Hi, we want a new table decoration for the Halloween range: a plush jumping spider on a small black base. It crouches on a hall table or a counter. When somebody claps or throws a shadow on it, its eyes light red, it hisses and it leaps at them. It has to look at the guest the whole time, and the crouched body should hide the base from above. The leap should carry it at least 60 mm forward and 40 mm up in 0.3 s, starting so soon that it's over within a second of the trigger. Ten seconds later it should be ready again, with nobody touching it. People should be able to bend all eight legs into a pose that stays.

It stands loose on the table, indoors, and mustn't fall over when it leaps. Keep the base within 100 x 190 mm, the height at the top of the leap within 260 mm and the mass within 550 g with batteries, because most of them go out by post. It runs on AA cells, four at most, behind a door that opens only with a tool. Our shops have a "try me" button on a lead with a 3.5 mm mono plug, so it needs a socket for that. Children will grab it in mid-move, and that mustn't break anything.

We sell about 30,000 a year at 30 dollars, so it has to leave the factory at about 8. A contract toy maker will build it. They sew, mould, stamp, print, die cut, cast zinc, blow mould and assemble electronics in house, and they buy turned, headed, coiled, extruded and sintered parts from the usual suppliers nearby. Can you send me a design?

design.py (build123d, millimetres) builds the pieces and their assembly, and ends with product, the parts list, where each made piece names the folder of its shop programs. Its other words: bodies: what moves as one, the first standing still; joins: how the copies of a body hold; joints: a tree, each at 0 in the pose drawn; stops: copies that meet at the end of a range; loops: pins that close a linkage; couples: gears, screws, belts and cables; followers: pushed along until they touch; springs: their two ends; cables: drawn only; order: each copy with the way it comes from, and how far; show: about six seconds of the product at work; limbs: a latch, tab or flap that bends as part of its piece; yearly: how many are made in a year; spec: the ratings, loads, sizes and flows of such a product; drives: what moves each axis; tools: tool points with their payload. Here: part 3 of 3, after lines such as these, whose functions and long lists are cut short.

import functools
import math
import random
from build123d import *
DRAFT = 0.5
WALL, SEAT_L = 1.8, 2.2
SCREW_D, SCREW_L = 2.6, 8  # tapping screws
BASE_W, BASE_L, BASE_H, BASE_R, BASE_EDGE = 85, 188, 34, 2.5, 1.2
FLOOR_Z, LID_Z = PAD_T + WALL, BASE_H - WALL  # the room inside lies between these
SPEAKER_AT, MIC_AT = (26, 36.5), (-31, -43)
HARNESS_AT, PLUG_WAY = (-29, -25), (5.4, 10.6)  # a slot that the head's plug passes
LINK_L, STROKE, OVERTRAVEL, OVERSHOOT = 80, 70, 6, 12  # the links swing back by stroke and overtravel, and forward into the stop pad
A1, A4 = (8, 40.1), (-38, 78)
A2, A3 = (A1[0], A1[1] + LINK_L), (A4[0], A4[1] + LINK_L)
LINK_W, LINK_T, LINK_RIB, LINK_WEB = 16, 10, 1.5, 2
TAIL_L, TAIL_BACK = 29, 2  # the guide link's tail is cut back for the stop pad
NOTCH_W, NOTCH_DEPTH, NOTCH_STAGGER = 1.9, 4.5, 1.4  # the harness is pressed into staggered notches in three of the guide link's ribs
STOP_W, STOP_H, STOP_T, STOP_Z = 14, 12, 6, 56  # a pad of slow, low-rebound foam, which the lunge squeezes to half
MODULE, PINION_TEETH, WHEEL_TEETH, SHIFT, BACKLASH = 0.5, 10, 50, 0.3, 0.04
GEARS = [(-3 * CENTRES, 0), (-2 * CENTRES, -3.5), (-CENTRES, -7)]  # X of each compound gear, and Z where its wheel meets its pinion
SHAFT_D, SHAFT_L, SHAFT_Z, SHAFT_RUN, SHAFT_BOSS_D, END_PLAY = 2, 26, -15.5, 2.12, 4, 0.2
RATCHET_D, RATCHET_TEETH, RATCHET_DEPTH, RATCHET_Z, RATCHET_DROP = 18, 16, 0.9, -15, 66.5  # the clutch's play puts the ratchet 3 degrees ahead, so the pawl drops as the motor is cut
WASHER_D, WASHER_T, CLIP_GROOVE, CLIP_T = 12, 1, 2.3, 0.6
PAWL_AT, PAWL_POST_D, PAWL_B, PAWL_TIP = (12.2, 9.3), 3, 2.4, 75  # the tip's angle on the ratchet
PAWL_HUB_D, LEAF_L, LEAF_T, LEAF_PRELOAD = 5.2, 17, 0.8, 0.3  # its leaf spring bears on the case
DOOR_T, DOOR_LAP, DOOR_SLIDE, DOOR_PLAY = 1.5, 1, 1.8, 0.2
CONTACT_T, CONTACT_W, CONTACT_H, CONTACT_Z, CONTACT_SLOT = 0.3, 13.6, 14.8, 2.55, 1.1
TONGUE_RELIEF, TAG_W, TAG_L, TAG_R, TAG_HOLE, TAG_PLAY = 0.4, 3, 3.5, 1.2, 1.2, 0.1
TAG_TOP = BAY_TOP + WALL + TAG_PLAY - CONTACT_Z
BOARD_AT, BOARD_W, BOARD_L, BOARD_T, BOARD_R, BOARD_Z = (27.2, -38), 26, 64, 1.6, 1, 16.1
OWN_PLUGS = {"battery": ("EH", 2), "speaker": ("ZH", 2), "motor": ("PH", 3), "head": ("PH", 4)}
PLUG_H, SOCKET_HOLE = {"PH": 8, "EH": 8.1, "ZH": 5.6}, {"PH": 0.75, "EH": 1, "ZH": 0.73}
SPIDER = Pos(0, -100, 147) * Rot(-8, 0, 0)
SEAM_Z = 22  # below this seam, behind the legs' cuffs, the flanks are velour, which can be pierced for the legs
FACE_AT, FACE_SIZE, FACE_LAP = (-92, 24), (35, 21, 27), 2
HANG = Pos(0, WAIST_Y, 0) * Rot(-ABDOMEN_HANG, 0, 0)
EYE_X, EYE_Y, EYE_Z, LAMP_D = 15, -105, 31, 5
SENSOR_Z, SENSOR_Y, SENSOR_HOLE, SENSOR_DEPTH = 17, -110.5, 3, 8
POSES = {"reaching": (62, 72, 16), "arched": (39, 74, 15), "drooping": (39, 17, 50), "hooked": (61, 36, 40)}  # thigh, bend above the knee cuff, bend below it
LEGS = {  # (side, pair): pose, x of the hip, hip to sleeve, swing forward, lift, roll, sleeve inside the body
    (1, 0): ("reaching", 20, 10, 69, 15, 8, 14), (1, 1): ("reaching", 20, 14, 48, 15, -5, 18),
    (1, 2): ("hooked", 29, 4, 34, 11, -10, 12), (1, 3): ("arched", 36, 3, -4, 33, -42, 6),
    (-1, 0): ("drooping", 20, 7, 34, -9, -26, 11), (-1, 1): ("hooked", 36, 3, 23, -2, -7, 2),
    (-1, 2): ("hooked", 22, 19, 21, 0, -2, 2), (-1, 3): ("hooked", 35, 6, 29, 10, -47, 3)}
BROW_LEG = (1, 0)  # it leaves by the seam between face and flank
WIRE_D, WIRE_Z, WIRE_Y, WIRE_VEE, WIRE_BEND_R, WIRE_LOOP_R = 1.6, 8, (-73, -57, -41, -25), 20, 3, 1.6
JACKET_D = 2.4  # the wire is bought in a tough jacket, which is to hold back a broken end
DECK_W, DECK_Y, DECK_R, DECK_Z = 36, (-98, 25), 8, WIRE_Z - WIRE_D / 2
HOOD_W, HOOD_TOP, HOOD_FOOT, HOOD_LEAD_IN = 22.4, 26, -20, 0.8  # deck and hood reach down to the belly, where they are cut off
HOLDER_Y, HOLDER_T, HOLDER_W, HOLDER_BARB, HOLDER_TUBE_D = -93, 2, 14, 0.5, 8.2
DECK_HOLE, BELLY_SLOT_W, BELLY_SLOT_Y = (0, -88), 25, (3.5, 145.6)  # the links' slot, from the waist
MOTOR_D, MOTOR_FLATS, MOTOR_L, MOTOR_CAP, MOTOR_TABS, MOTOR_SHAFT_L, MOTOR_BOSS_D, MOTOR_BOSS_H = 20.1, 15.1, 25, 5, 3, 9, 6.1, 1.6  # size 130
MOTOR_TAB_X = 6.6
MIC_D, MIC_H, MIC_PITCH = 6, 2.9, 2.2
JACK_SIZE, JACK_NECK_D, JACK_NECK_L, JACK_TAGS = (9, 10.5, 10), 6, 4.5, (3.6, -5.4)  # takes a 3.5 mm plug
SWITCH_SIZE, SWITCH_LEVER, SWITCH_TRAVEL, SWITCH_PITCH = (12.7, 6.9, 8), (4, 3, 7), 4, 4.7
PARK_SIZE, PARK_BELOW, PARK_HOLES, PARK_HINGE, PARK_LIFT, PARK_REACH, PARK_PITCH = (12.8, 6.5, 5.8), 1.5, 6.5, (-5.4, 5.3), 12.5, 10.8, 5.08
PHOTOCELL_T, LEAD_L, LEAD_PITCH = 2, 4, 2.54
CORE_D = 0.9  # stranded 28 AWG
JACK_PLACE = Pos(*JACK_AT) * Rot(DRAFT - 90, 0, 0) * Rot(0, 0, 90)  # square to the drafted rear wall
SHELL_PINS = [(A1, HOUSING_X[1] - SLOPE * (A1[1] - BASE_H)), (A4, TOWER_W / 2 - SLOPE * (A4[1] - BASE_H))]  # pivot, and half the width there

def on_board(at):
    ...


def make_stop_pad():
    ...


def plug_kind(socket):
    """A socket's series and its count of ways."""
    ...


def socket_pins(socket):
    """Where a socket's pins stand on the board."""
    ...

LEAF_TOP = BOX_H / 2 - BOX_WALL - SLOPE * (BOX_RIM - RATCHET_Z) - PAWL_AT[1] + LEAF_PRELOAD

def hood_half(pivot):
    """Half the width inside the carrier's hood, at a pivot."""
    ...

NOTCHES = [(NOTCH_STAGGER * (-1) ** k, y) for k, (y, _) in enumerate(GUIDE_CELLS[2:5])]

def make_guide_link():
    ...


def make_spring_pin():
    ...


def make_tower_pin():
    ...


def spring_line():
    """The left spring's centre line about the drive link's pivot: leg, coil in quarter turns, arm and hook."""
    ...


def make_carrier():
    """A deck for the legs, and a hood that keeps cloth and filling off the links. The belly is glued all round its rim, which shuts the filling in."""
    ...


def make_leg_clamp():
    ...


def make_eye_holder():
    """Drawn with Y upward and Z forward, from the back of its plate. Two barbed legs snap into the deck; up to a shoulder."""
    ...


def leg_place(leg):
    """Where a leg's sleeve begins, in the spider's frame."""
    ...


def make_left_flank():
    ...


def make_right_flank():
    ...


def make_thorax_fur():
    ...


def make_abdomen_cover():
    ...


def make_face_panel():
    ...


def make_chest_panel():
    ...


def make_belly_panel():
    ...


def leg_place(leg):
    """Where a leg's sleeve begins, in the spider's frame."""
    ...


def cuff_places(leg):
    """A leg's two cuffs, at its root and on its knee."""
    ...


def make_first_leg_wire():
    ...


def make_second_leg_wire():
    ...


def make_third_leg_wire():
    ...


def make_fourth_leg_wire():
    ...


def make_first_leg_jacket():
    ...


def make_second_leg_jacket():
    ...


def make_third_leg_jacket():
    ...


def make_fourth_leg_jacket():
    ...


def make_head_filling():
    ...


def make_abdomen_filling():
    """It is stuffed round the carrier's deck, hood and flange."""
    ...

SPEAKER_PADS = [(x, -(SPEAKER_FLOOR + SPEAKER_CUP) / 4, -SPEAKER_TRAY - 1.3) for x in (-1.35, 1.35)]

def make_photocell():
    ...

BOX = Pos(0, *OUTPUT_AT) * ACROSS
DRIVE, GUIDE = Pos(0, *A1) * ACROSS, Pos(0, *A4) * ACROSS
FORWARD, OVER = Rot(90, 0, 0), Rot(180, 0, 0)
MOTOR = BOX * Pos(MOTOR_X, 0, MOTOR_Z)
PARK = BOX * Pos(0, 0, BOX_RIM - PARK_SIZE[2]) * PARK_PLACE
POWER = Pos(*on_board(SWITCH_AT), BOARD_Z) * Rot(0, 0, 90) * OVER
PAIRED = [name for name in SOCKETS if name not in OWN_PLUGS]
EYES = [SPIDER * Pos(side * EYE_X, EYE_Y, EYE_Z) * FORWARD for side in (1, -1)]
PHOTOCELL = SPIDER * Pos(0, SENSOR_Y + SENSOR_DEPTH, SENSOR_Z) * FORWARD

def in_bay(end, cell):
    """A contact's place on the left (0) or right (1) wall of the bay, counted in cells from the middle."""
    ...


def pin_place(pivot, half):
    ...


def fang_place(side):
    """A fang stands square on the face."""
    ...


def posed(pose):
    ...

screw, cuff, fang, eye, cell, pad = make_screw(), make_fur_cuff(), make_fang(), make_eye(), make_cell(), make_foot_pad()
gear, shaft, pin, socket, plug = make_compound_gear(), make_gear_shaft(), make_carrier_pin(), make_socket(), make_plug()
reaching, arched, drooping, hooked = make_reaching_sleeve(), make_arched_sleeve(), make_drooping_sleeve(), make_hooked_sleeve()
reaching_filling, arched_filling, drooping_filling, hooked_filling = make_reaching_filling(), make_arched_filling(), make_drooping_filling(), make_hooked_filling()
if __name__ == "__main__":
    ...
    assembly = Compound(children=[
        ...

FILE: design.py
        pin_place(*SHELL_PINS[0]) * make_spring_pin(),  # Spring pin-1
        GUIDE * make_guide_link(),  # Guide link-1
        pin_place(*SHELL_PINS[1]) * make_tower_pin(),  # Tower pin-1
        Pos(0, A4[0] + TAIL_BACK + STOP_T, STOP_Z) * Rot(90 - DRAFT, 0, 0) * make_stop_pad(),  # Stop pad-1
        SPIDER * make_carrier(),  # Carrier-1
        *[pin_place(at, hood_half(at) + WALL) * pin for at in (A2, A3)],  # Carrier pin
        SPIDER * make_leg_clamp(),  # Leg clamp-1
        SPIDER * Pos(0, HOLDER_Y, 0) * FORWARD * make_eye_holder(),  # Eye holder-1
        *[place * eye for place in EYES],  # Eye
        PHOTOCELL * make_photocell(),  # Photocell-1
        SPIDER * make_first_leg_wire(),  # First leg wire-1
        SPIDER * make_second_leg_wire(),  # Second leg wire-1
        SPIDER * make_third_leg_wire(),  # Third leg wire-1
        SPIDER * make_fourth_leg_wire(),  # Fourth leg wire-1
        SPIDER * make_first_leg_jacket(),  # First leg jacket-1
        SPIDER * make_second_leg_jacket(),  # Second leg jacket-1
        SPIDER * make_third_leg_jacket(),  # Third leg jacket-1
        SPIDER * make_fourth_leg_jacket(),  # Fourth leg jacket-1
        *[SPIDER * leg_place(leg) * reaching for leg in posed("reaching")],  # Reaching sleeve
        *[SPIDER * leg_place(leg) * arched for leg in posed("arched")],  # Arched sleeve
        *[SPIDER * leg_place(leg) * drooping for leg in posed("drooping")],  # Drooping sleeve
        *[SPIDER * leg_place(leg) * hooked for leg in posed("hooked")],  # Hooked sleeve
        *[SPIDER * leg_place(leg) * reaching_filling for leg in posed("reaching")],  # Reaching filling
        *[SPIDER * leg_place(leg) * arched_filling for leg in posed("arched")],  # Arched filling
        *[SPIDER * leg_place(leg) * drooping_filling for leg in posed("drooping")],  # Drooping filling
        *[SPIDER * leg_place(leg) * hooked_filling for leg in posed("hooked")],  # Hooked filling
        *[SPIDER * place * cuff for leg in LEGS for place in cuff_places(leg)],  # Fur cuff
        SPIDER * make_chest_panel(),  # Chest panel-1
        SPIDER * HANG * make_belly_panel(),  # Belly panel-1
        SPIDER * make_left_flank(),  # Left flank-1
        SPIDER * make_right_flank(),  # Right flank-1
        SPIDER * Pos(0, 0, SEAM_Z) * make_thorax_fur(),  # Thorax fur-1
        SPIDER * make_face_panel(),  # Face panel-1
        *[fang_place(side) * fang for side in (1, -1)],  # Fang
        SPIDER * HANG * make_abdomen_cover(),  # Abdomen cover-1
        SPIDER * make_head_filling(),  # Head filling-1
        SPIDER * HANG * make_abdomen_filling(),  # Abdomen filling-1
    ])


# The product

X, Y, Z = [1, 0, 0], [0, 1, 0], [0, 0, 1]
SWING = STROKE + OVERTRAVEL
BLACK, VELOUR, FUR, NATURAL = "#161716 plastic", "#18181a fabric", "#202022 fabric", "#f0ede4 plastic"
WIRES = ["First leg wire", "Second leg wire", "Third leg wire", "Fourth leg wire"]
JACKETS = ["First leg jacket", "Second leg jacket", "Third leg jacket", "Fourth leg jacket"]
JACKETED = [f"soft steel wire {WIRE_D} mm, extruded polyurethane jacket {JACKET_D} mm, cut to {length} mm" for length in (368, 385, 386, 393)]  # wire and jacket are one bought unit
FLANKS = {-1: "Left flank-1", 1: "Right flank-1"}
MOTOR_NAME, POWER_NAME = "small brushed DC motor 130, 6 V, 12500 rpm, knurled shaft", "slide switch SPDT, 12.7 x 6.9, 4 mm travel, lever 7"
PARK_NAME, JACK_NAME = "lever microswitch 12.8 x 6.5, 3 A", "audio jack socket 3.5 mm, mono, panel"


def back(way):
    return [-v for v in way]


def xyz(place, *point):
    return [round(v, 2) for v in (place * Pos(*point)).position]


def aimed(place, way):
    return [round(v, 4) for v in (Location((0, 0, 0), place.orientation) * Pos(*way)).position]


def copies(name, first, last=0):
    return [f"{name}-{k}" for k in range(first, max(first, last) + 1)]


def connectors(half):
    """All copies of the sockets, or of the plugs."""
    return copies(half.capitalize(), 1, len(PAIRED)) + [f"{name.capitalize()} {half}-1" for name in OWN_PLUGS]


def made(material, finish, *names, **more):
    return {name: {"folder": name.lower().replace(" ", "_"), "material": material, "finish": finish, **more} for name in names}


def unit(name, material, finish, grams, **more):
    return {"bought": name, "material": material, "finish": finish, "grams": grams, **more}


def leg_copies(leg):
    """A leg's sleeve, its filling and its two cuffs."""
    pose, k = LEGS[leg][0], 2 * list(LEGS).index(leg)
    return [f"{pose.capitalize()} {what}-{posed(pose).index(leg) + 1}" for what in ("sleeve", "filling")] + copies("Fur cuff", k + 1, k + 2)


def hinge(name, on, moves, at, **more):
    return {"name": name, "type": "hinge", "on": on, "moves": moves, "at": at, "axis": X, **more}


def put(names, way=None, travel=30, **more):
    return {"put": [names] if isinstance(names, str) else names, **({"from": way, "travel": travel} if way else {}), **more}


def dress(pair):
    """The steps that make a pair of legs on their wire."""
    wire, steps = f"{WIRES[pair]}-1", []
    for side in (1, -1):
        sleeve, filling, *cuffs = leg_copies((side, pair))
        steps += [put(filling, in_place="wound"), put(sleeve, along=filling), *(put(cuff, in_place="wound") for cuff in cuffs)]
    return {"group": f"legs {pair + 1}", "steps": [put([wire, f"{JACKETS[pair]}-1"]), *steps]}


def lead(colour, *points):
    """One core through its points; a point without a body lies on the frame."""
    points = [point if isinstance(point[0], str) else ("frame", point) for point in points]
    spots = [Vector(*at) for _, at in points]
    ways = [((spots[min(k + 1, len(spots) - 1)] - spot).normalized() if k + 1 < len(spots) else Vector()) + ((spot - spots[k - 1]).normalized() if k else Vector()) for k, spot in enumerate(spots)]
    return {"d": CORE_D, "finish": f"{colour} plastic", "through": [[body, [round(v, 2) for v in spot], [round(v, 3) for v in way.normalized()]] for (body, _), spot, way in zip(points, spots, ways)]}


def from_plug(socket, pin):
    (x, y), z = on_board(socket_pins(socket)[pin]), BOARD_Z - PLUG_H[plug_kind(socket)[0]]
    return [(x, y, z), (x, y, z - 2)]


def on_spider(*points):
    return [("spider", xyz(SPIDER, *point)) for point in points]


def into_tube(x, z, front, pin):
    """From behind the eye holder to a lead of the lamp or photocell whose back is at front."""
    x += (pin - 0.5) * LEAD_PITCH
    return on_spider((x * 0.85, HOLDER_Y + 4, z), (x, HOLDER_Y - 1, z), (x, front + LEAD_L, z))

def harness(core):
    """One of four cores from the board round the gearbox, up beside the tower, through the guide link's notches, which grip it, and under the deck."""
    a, b = (CORE_D / 2 * (1 if bit else -1) for bit in divmod(core, 2))
    (x, y), beside, sunk = HARNESS_AT, -(LINK_W + HOOD_W) / 4 + a, NOTCH_DEPTH - LINK_W / 2 - 1.1 + a
    base = [(36.5 + a, -65, 5 + b), (31, -71 + a, 7 + b), (10, -71 + a, 14 + b), (-14, -70 + a, 22 + b), (-21 + a, -62, 29 + b), (-21 + a, -43, 29 + b), (-27 + a, -34, 28 + b),
            (x + a, y - b, LID_Z), (x + a, y - b, BASE_H + 5), (-16 + a, A4[0] - b, A4[1] - 10)]
    (_, low), _, (_, high) = NOTCHES
    run = [(-14.5 + a, 0, 8), (-9 + a, 0, low - 8), *((sunk, *notch) for notch in NOTCHES), (beside, 0, high + 8), (beside, 0, LINK_L - 12)]
    link = [("guide link", (at, A4[0] + across - b, A4[1] + up)) for at, across, up in run]
    under = [(a, along, 3 - b) for along in (-22, -30, -77, DECK_HOLE[1] + 5)]
    deck = on_spider((beside, 42, 12 - b), (beside + 1.2, 12, 4.5 - b), (beside + 3, -3, 3 - b), *under, (a, DECK_HOLE[1] + b, DECK_Z - 1), (a, DECK_HOLE[1] + b, DECK_Z + 4))
    return [*from_plug("head", core), *base, *link, *deck]


def cables():
    tag = lambda end: xyz(in_bay(end, 2 * end - 1), 0, TAG_TOP + CONTACT_T, CONTACT_T + TAG_R + TAG_L - TAG_W / 2)
    # The cells' leads are long enough to be plugged in while the floor lies beside the shell.
    leads = [lead("red", *from_plug("battery", 0), (33, -12, 4.5), (24, 0, 5), (36, 6, 12), (31, 26, 22), (20, 37, 21.5), (-22, tag(0)[1], 21.5), tag(0)),
             lead("black", *from_plug("battery", 1), (34.5, -10, 4.5), (26, 1, 5), (38, 7, 12), (35, 30, 22), (23, 58, 22), (22.5, tag(1)[1] - 2, 21.5), tag(1))]
    for k, colour in enumerate(("red", "black")):
        side = 2 * k - 1
        tab, park = xyz(MOTOR, side * MOTOR_TAB_X, 0, -MOTOR_L - MOTOR_TABS), xyz(PARK, -k * PARK_PITCH, -PARK_BELOW - 2.3, PARK_SIZE[2] / 2 + 0.6)
        cone, jack = xyz(Pos(*SPEAKER_AT, LID_Z), *SPEAKER_PADS[k]), xyz(JACK_PLACE, 0, JACK_TAGS[k], -JACK_SIZE[2] - 3.5)
        mic = (MIC_AT[0] + side * MIC_PITCH / 2, MIC_AT[1], LID_Z - MIC_H - 0.4)
        leads += [
            lead(colour, *from_plug("motor", 2 * k), (16.5, -64, 4.5 + k), (10, -68, 6 + k), (-28, -68, 12 + k), (-36.5, tab[1] - 4, 14 + 2 * k), tab),
            lead("blue", *from_plug("park", k), (14, -22, 5 + k), (14, 0, 6 + k), (17, 17, park[2]), (12.5, *park[1:]), park),
            lead("yellow", *from_plug("speaker", k), (18 + k, -12, 5), (21 + k, 2, 10), (cone[0], cone[1] - 5, 23), (*cone[:2], cone[2] - 2), cone),
            lead("white", *from_plug("demo", k), (39.3, -22, 4.5 + k), (39.3, -6, 6 + k), (39.3, 20, 11 + k), (37.5, 46, 16 + k), (30, 55 + 4 * k, 24.5 + k), (jack[0], jack[1] - 3, jack[2]), jack),
            lead(colour, *from_plug("microphone", k), (39, -50, 4.5 + k), (39, -66, 6 + k), (31, -73, 11 + k), (10, -73.5, 18 + k), (-25, -72, 26 + k), (mic[0], -63, 28.3), (mic[0], mic[1] - 6, 28.3), mic),
            lead("black", *harness(k), *on_spider((6, HOLDER_Y + 6.5, EYE_Z - 4)), *into_tube(EYE_X, EYE_Z, EYE_Y, k)),
            lead("black", *harness(k + 2), *into_tube(0, SENSOR_Z, SENSOR_Y + SENSOR_DEPTH, k)),
            lead(colour, *into_tube(EYE_X, EYE_Z + 0.9, EYE_Y, k)[::-1], *on_spider((0, HOLDER_Y + 6 + k, EYE_Z + 1)), *into_tube(-EYE_X, EYE_Z, EYE_Y, k))]
    return leads


UPWARD, AHEAD = aimed(SPIDER, Z), aimed(SPIDER, back(Y))
SPRING_TIPS = [xyz(DRIVE, *(spring_line() @ u)) for u in (0, 1)]

product = {
    "name": "Tabletop",
    "yearly": 30000,
    "pieces": {
        **made("ABS", BLACK, "Base shell", "Base floor", "Battery door", "Guide link", "Carrier", "Leg clamp", "Eye holder"),
        **made("ABS", NATURAL, "Gearbox case", "Gearbox cover"),
        **made("PA6", BLACK, "Drive link"),
        **made("PA6", NATURAL, "Clutch disc"),
        **made("acetal (POM)", NATURAL, "Motor pinion", "Compound gear", "Output gear", "Half gear"),
        **made("acetal (POM)", NATURAL, "Pawl", flexible=True),
        **made("cold-heading steel C10C", "nickel", "Output shaft", "Spring pin", "Tower pin", "Carrier pin"),
        **made("spring steel", "steel", "Left spring", "Right spring", "Clutch spring"),
        **made("spring steel", "nickel", "Terminal contact", "Bridge contact", flexible=True, set=True),
        **{wire: unit(name, "mild steel S235", "steel", grams, flexible=True) for wire, name, grams in zip(WIRES, JACKETED, (5.8, 6.1, 6.1, 6.2))},
        **made("foam", "black foam", "Foot pad", "Stop pad"),
        **made("fabric", VELOUR, "Abdomen cover", "Face panel", "Chest panel", "Belly panel", "Left flank", "Right flank", "Fang", *(f"{pose.capitalize()} sleeve" for pose in POSES)),
        **made("fabric", FUR, "Thorax fur", "Fur cuff"),
        **made("FR4", "green", "Board"),
        "Head filling": unit("wadding", "polyester needle felt", "white", 5), "Abdomen filling": unit("fibre stuffing", "polyester fibre", "white", 20),
        **{f"{pose.capitalize()} filling": unit("wadding strip", "polyester needle felt", "white", 0.5) for pose in POSES},
        **{jacket: unit(name, "polyurethane", "black plastic", 1.2, flexible=True) for jacket, name in zip(JACKETS, JACKETED)},
        "Screw": {"bought": f"TAPPING {SCREW_D}x{SCREW_L}"},
        "Door screw": unit("countersunk tapping screw 2.2 x 6.5", "steel", "zinc steel", 0.15, threads=[{"male": True, "d": 2.2, "pitch": -0.8, "from": [0, 0, -1], "to": [0, 0, -6.5]}]),
        "Gear shaft": {"bought": f"ISO2338 {SHAFT_D}x{SHAFT_L}"},
        "Clip": {"bought": f"DIN6799 {CLIP_GROOVE}"},
        "Washer": unit("penny washer M3, 3.2 x 12 x 1, zinc steel", "mild steel", "zinc steel", 0.82),
        "Cell": {"bought": "CELL AA", "grams": 23},
        "Eye": {"bought": "LED 5", "finish": "#d0605c clear"},
        "Photocell": unit("photocell GL5528, 5 mm", "ceramic", "#c98a4b plastic", 0.2),
        "Motor": unit(MOTOR_NAME, "steel", "zinc steel", 16.6), "Motor shaft": unit(MOTOR_NAME, "steel", "steel", 0.27),
        "Power switch": unit(POWER_NAME, "zinc steel", "zinc steel", 1.54), "Power lever": unit(POWER_NAME, "pom", "black plastic", 0.3),
        "Park switch": unit(PARK_NAME, "pbt", "black plastic", 0.52), "Park lever": unit(PARK_NAME, "stainless steel 301", "stainless steel", 0.1),
        "Speaker": unit("film loudspeaker 28 mm, 8 ohm, 0.5 W", "zinc steel", "zinc steel", 5.5),
        "Microphone": unit("electret microphone 6 mm, -42 dB", "aluminium", "aluminium", 0.25),
        "Jack": unit(JACK_NAME, "pa6, glass-filled", "black plastic", 1.2, threads=[{"male": True, "d": JACK_NECK_D, "pitch": 0.5, "from": [0, 0, 0], "to": [0, 0, JACK_NECK_L]}]),
        "Jack nut": unit("panel nut M6 x 0.5", "brass", "nickel", 0.42, threads=[{"male": False, "d": JACK_NECK_D, "pitch": 0.5, "from": [0, 0, 0], "to": [0, 0, 1.8]}]),
        "Socket": unit("JST PH socket B2B-PH-K, 2 A", "nylon", NATURAL, 0.1), "Plug": unit("JST PH plug PHR-2 with crimped terminals, 2 A", "nylon", NATURAL, 0.1),
        "Battery socket": unit("JST EH socket B2B-EH-A, 3 A", "nylon", NATURAL, 0.1), "Battery plug": unit("JST EH plug EHR-2 with crimped terminals, 3 A", "nylon", NATURAL, 0.1),
        "Speaker socket": unit("JST ZH socket B2B-ZR-3.4, 1 A", "nylon", NATURAL, 0.06), "Speaker plug": unit("JST ZH plug ZHR-2 with crimped terminals, 1 A", "nylon", NATURAL, 0.06),
        "Motor socket": unit("JST PH socket B3B-PH-K, 2 A", "nylon", NATURAL, 0.15), "Motor plug": unit("JST PH plug PHR-3 with crimped terminals, 2 A", "nylon", NATURAL, 0.15),
        "Head socket": unit("JST PH socket B4B-PH-K, 2 A", "nylon", NATURAL, 0.2), "Head plug": unit("JST PH plug PHR-4 with crimped terminals, 2 A", "nylon", NATURAL, 0.2),
    },
    "bodies": {
        "frame": ["Base floor-1"],
        "drive link": ["Drive link-1"],
        "guide link": ["Guide link-1"],
        "spider": ["Carrier-1", *copies("Carrier pin", 1, 2), "Leg clamp-1", *copies("Screw", 11, 14), "Eye holder-1", *copies("Eye", 1, 2), "Photocell-1", *(f"{part}-1" for part in WIRES + JACKETS),
                   *(copy for leg in LEGS for copy in leg_copies(leg)), "Chest panel-1", "Belly panel-1", *FLANKS.values(), "Thorax fur-1", "Face panel-1", *copies("Fang", 1, 2), "Abdomen cover-1", "Head filling-1", "Abdomen filling-1"],
        "output": ["Output shaft-1", "Output gear-1", "Clutch disc-1", "Clutch spring-1", "Washer-1", "Clip-1", "Half gear-1"],
        **{f"gear {k}": [f"Compound gear-{k}"] for k in (1, 2, 3)},
        "rotor": ["Motor shaft-1", "Motor pinion-1"],
        "pawl": ["Pawl-1"],
        "park lever": ["Park lever-1"],
        "power lever": ["Power lever-1"],
    },
    "joins": [
        *([pad, "Base floor-1", "glue"] for pad in copies("Foot pad", 1, 4)),
        *([socket, "Board-1", "solder"] for socket in connectors("socket")), ["Power switch-1", "Board-1", "solder"],
        *([plug, socket, "press"] for plug, socket in zip(connectors("plug"), connectors("socket"))),
        ["Speaker-1", "Base shell-1", "glue"], ["Microphone-1", "Base shell-1", "glue"], ["Stop pad-1", "Base shell-1", "glue"],
        *([shaft, "Gearbox case-1", "press"] for shaft in copies("Gear shaft", 1, 3)),
        ["Motor pinion-1", "Motor shaft-1", "press"], ["Half gear-1", "Output shaft-1", "press"], ["Clutch disc-1", "Output shaft-1", "press"], ["Park switch-1", "Gearbox cover-1", "press"],
        ["Spring pin-1", "Base shell-1", "press"], ["Tower pin-1", "Base shell-1", "press"], *([pin, "Carrier-1", "press"] for pin in copies("Carrier pin", 1, 2)),
        ["Eye holder-1", "Carrier-1", "snap"], *([part, "Eye holder-1", "glue"] for part in ("Eye-1", "Eye-2", "Photocell-1")),
        *([cloth, "Carrier-1", "glue"] for cloth in ("Chest panel-1", "Belly panel-1")), *([cover, "Chest panel-1", "sew"] for cover in ("Face panel-1", "Belly panel-1")), ["Abdomen cover-1", "Belly panel-1", "sew"],
        *([side, cloth, "sew"] for side in FLANKS.values() for cloth in ("Chest panel-1", "Thorax fur-1", "Face panel-1")),
        ["Face panel-1", "Thorax fur-1", "sew"], ["Abdomen cover-1", "Thorax fur-1", "sew"], *([fang, "Face panel-1", "sew"] for fang in copies("Fang", 1, 2)),
        *([cuff, leg_copies(leg)[0], "sew"] for leg in LEGS for cuff in leg_copies(leg)[2:]), *([leg_copies(leg)[0], FLANKS[leg[0]], "sew"] for leg in LEGS), [leg_copies(BROW_LEG)[0], "Face panel-1", "sew"],
    ],
    "joints": [
        hinge("lunge", "frame", "drive link", [0, *A1], range=[-SWING, 0]),
        hinge("carrier", "drive link", "spider", [0, *A2], range=[0, SWING]),
        hinge("guide", "frame", "guide link", [0, *A4], range=[-SWING, 0]),
        # The half gear turns without end, one way, once a lunge. This range is only the part of its turn in which it pulls the link down
        hinge("wind", "frame", "output", xyz(BOX, 0, 0, 0), range=[0, SWING]),
        *(hinge(f"gear {k}", "frame", f"gear {k}", xyz(BOX, x, 0, z)) for k, (x, z) in enumerate(GEARS, 1)),
        hinge("rotor", "frame", "rotor", xyz(MOTOR, 0, 0, 0)),
        hinge("pawl", "frame", "pawl", xyz(BOX, *PAWL_AT, RATCHET_Z), range=[-8, 6]),
        hinge("park", "frame", "park lever", xyz(PARK, *PARK_HINGE, PARK_SIZE[2] / 2), axis=back(X), range=[0, 10.5]),
        {"name": "power", "type": "slide", "on": "frame", "moves": "power lever", "at": xyz(POWER, 0, 0, SWITCH_SIZE[2]), "axis": Y, "range": [0, SWITCH_TRAVEL]},
    ],
    "limbs": [{"name": "pawl leaf", "of": "Pawl-1", "box": [[-LEAF_L - 1, 1.6, -1], [-PAWL_HUB_D / 2, LEAF_TOP + 1, PAWL_B + 1]],
               "at": xyz(BOX, PAWL_AT[0] - PAWL_HUB_D / 2, PAWL_AT[1] + PAWL_HUB_D / 2, RATCHET_Z), "axis": X, "range": [0, 8]}],
    "loops": [{"between": ["guide link", "spider"], "at": [0, *A3], "axis": X}],
    "stops": [{"joint": "lunge", "at": 0, "between": ["Guide link-1", "Stop pad-1"]}, {"joint": "lunge", "at": -SWING, "between": ["Drive link-1", "Base shell-1"]}],
    # The half gear parks the link 70 degrees back. Fourteen degrees further its teeth run out, the springs throw the link up, and its blank side passes.
    "couples": [{"follows": "lunge", "drive": "wind", "ratio": -1, "between": ["Drive link-1", "Half gear-1"]}] + [{"follows": follows, "drive": drive, "ratio": -WHEEL_TEETH / PINION_TEETH, "between": between} for follows, drive, between in (
        ("gear 3", "wind", ["Compound gear-3", "Output gear-1"]), ("gear 2", "gear 3", ["Compound gear-2", "Compound gear-3"]),
        ("gear 1", "gear 2", ["Compound gear-1", "Compound gear-2"]), ("rotor", "gear 1", ["Motor pinion-1", "Compound gear-1"]))],
    "followers": [{"joint": "pawl", "between": ["Pawl-1", "Output gear-1"], "toward": 1}, {"joint": "park", "between": ["Park lever-1", "Half gear-1"], "toward": -1},
                  {"joint": "pawl leaf", "between": ["pawl leaf", "Gearbox case-1"], "toward": -1}],
    "springs": [{"copy": copy, "from": ["frame", [side * SPRING_TIPS[0][0], *SPRING_TIPS[0][1:]]], "to": ["drive link", [side * SPRING_TIPS[1][0], *SPRING_TIPS[1][1:]]]}
                for copy, side in (("Left spring-1", 1), ("Right spring-1", -1))],
    # At 4.5 V the motor gives 0.7 mN m at 6000 rpm; four stages of 1:5 at 85% each make that 0.23 N m. The clutch sets the peak.
    "drives": [{"joint": "wind", "by": ["Motor-1", "Motor shaft-1"], "rated": 0.23, "peak": 0.35, "speed": 58}],
    "tools": [{"on": "Carrier-1", "at": xyz(SPIDER, 0, FACE_AT[0] - FACE_SIZE[1], FACE_AT[1]), "payload_kg": 0}],  # it carries nothing but itself
    # One rail: three AA cells, 4.5 V, 1.2 A at most, reach J1. Their plus lead passes the self-resetting fuse F1 (1.1 A), the power switch and Q5,
    # which blocks reversed cells. There is no stop button: switching off cuts the motor, and the pawl keeps the springs wound.
    # Motor (0.75 A stalled): Q1 with a flyback diode, by the outer pins of J7. Demonstration button's socket: input PB0, by J2.
    # Park switch: input PA3, by J6. The motor is cut as the lever comes down the cam's flank, at 63 degrees of winding. It coasts 3 on tired cells and 9 on fresh ones; the teeth let go at 84.
    # Speaker: Q2, by J5. Microphone: amplifier Q3 and input PA1, by J3. Eyes (30 mA): Q4: divider on PA2, both by J4.
    "cables": cables(),
    # Gears and pivots are greased. The half gear goes in with its blank side up. Until the carrier is pinned, the drive link leans on the shroud with its springs nearly slack.
    "order": [
        {"group": "output", "steps": [put("Output shaft-1"), put("Half gear-1", X), *(put(copy, back(X)) for copy in ("Clutch disc-1", "Output gear-1", "Clutch spring-1", "Washer-1")), put("Clip-1", back(Y), 10)]},
        {"group": "motor", "steps": [put(["Motor-1", "Motor shaft-1"]), put("Motor pinion-1", X, 15)]},
        {"group": "cover", "steps": [put("Gearbox cover-1"), put(["Park switch-1", "Park lever-1"], back(X), 15)]},
        {"group": "gearbox", "steps": [put("Gearbox case-1"), *(put(copy, X, 50) for copy in ("@motor", "Pawl-1", "@output")), put("Compound gear-3", path=[[0, -8.5, 0], [50, 0, 0]]),
                                       *(put(copy, X, 50) for copy in (copies("Gear shaft", 1, 3), "Compound gear-2", "Compound gear-1", "@cover", copies("Screw", 5, 8)))]},
        {"group": "board", "steps": [put("Board-1"), put(connectors("socket"), back(Z), 10), put(["Power switch-1", "Power lever-1"], back(Z), 10)]},
        {"group": "floor", "steps": [put("Base floor-1"), put([*copies("Terminal contact", 1, 2), *copies("Bridge contact", 1, 2)], back(Z))]},
        {"group": "sprung link", "steps": [put("Drive link-1"), put("Left spring-1", back(X), 20), put("Right spring-1", X, 20)]},
        *(dress(pair) for pair in range(len(WIRES))),
        {"group": "eyes", "steps": [put("Eye holder-1"), put([*copies("Eye", 1, 2), "Photocell-1"], back(AHEAD), 25)]},
        {"group": "spider", "steps": [put("Carrier-1"), *(put(f"@legs {pair + 1}", UPWARD, 120) for pair in range(len(WIRES))), put("Leg clamp-1", UPWARD), put(copies("Screw", 11, 14), UPWARD), put("@eyes", UPWARD),
                                      put("Chest panel-1", back(UPWARD), 40), put("Belly panel-1", back(UPWARD), 40)]},
        {"group": "face", "steps": [put("Face panel-1"), put(copies("Fang", 1, 2), AHEAD)]},
        put("Base shell-1"), put(["Speaker-1", "Microphone-1"], back(Z), 40), put("Jack-1", path=[[0, -6, 0], [0, 0, -40]]), put("Jack nut-1", aimed(JACK_PLACE, Z), 10), put("@sprung link", back(Z), 130), put("Spring pin-1", back(X), 50),
        put("Stop pad-1", back(Y), 20), put("Guide link-1", Z, 50), put("Tower pin-1", back(X)), put("@gearbox", back(Z), 40), put(copies("Screw", 15, 18), back(Z)),
        put("@board", back(Z)), put(copies("Screw", 9, 10), back(Z)), put("@spider", UPWARD, 120), put(copies("Carrier pin", 1, 2), back(X)),
        put(connectors("plug"), back(Z)), put("@floor", back(Z), 40), put(copies("Screw", 1, 4), back(Z)), put(copies("Foot pad", 1, 4), back(Z), 5),
        put("Abdomen filling-1", UPWARD, 100), put("Abdomen cover-1", UPWARD, 100), put("Head filling-1", UPWARD, 80),
        put(FLANKS[-1], UPWARD, 80), put(FLANKS[1], back(UPWARD), 40), put("Thorax fur-1", UPWARD, 80), put("@face", AHEAD, 40),
        put(copies("Cell", 1, 3), back(Z)), put("Battery door-1", path=[[DOOR_SLIDE, 0, 0], [0, 0, -10]]), put("Door screw-1", back(Z), 10),
    ],
    "show": [{"move": {"wind": STROKE}, "seconds": 1.3, "steady": True}, {"light": True, "seconds": 0.8}, {"move": {"wind": 0}, "seconds": 0.3}, {"light": True, "seconds": 1.2},
             {"move": {"wind": STROKE}, "seconds": 1.3, "steady": True}, {"light": True, "seconds": 0.6}, {"move": {"wind": 0}, "seconds": 0.3}],
    "spec": {"grams": 478, "volts": 4.5, "size": [None, None, 230],
             "work": [{"drive": "wind", "by": "motor", "out": "lunge", "travel": STROKE, "rated": 230}]},
}
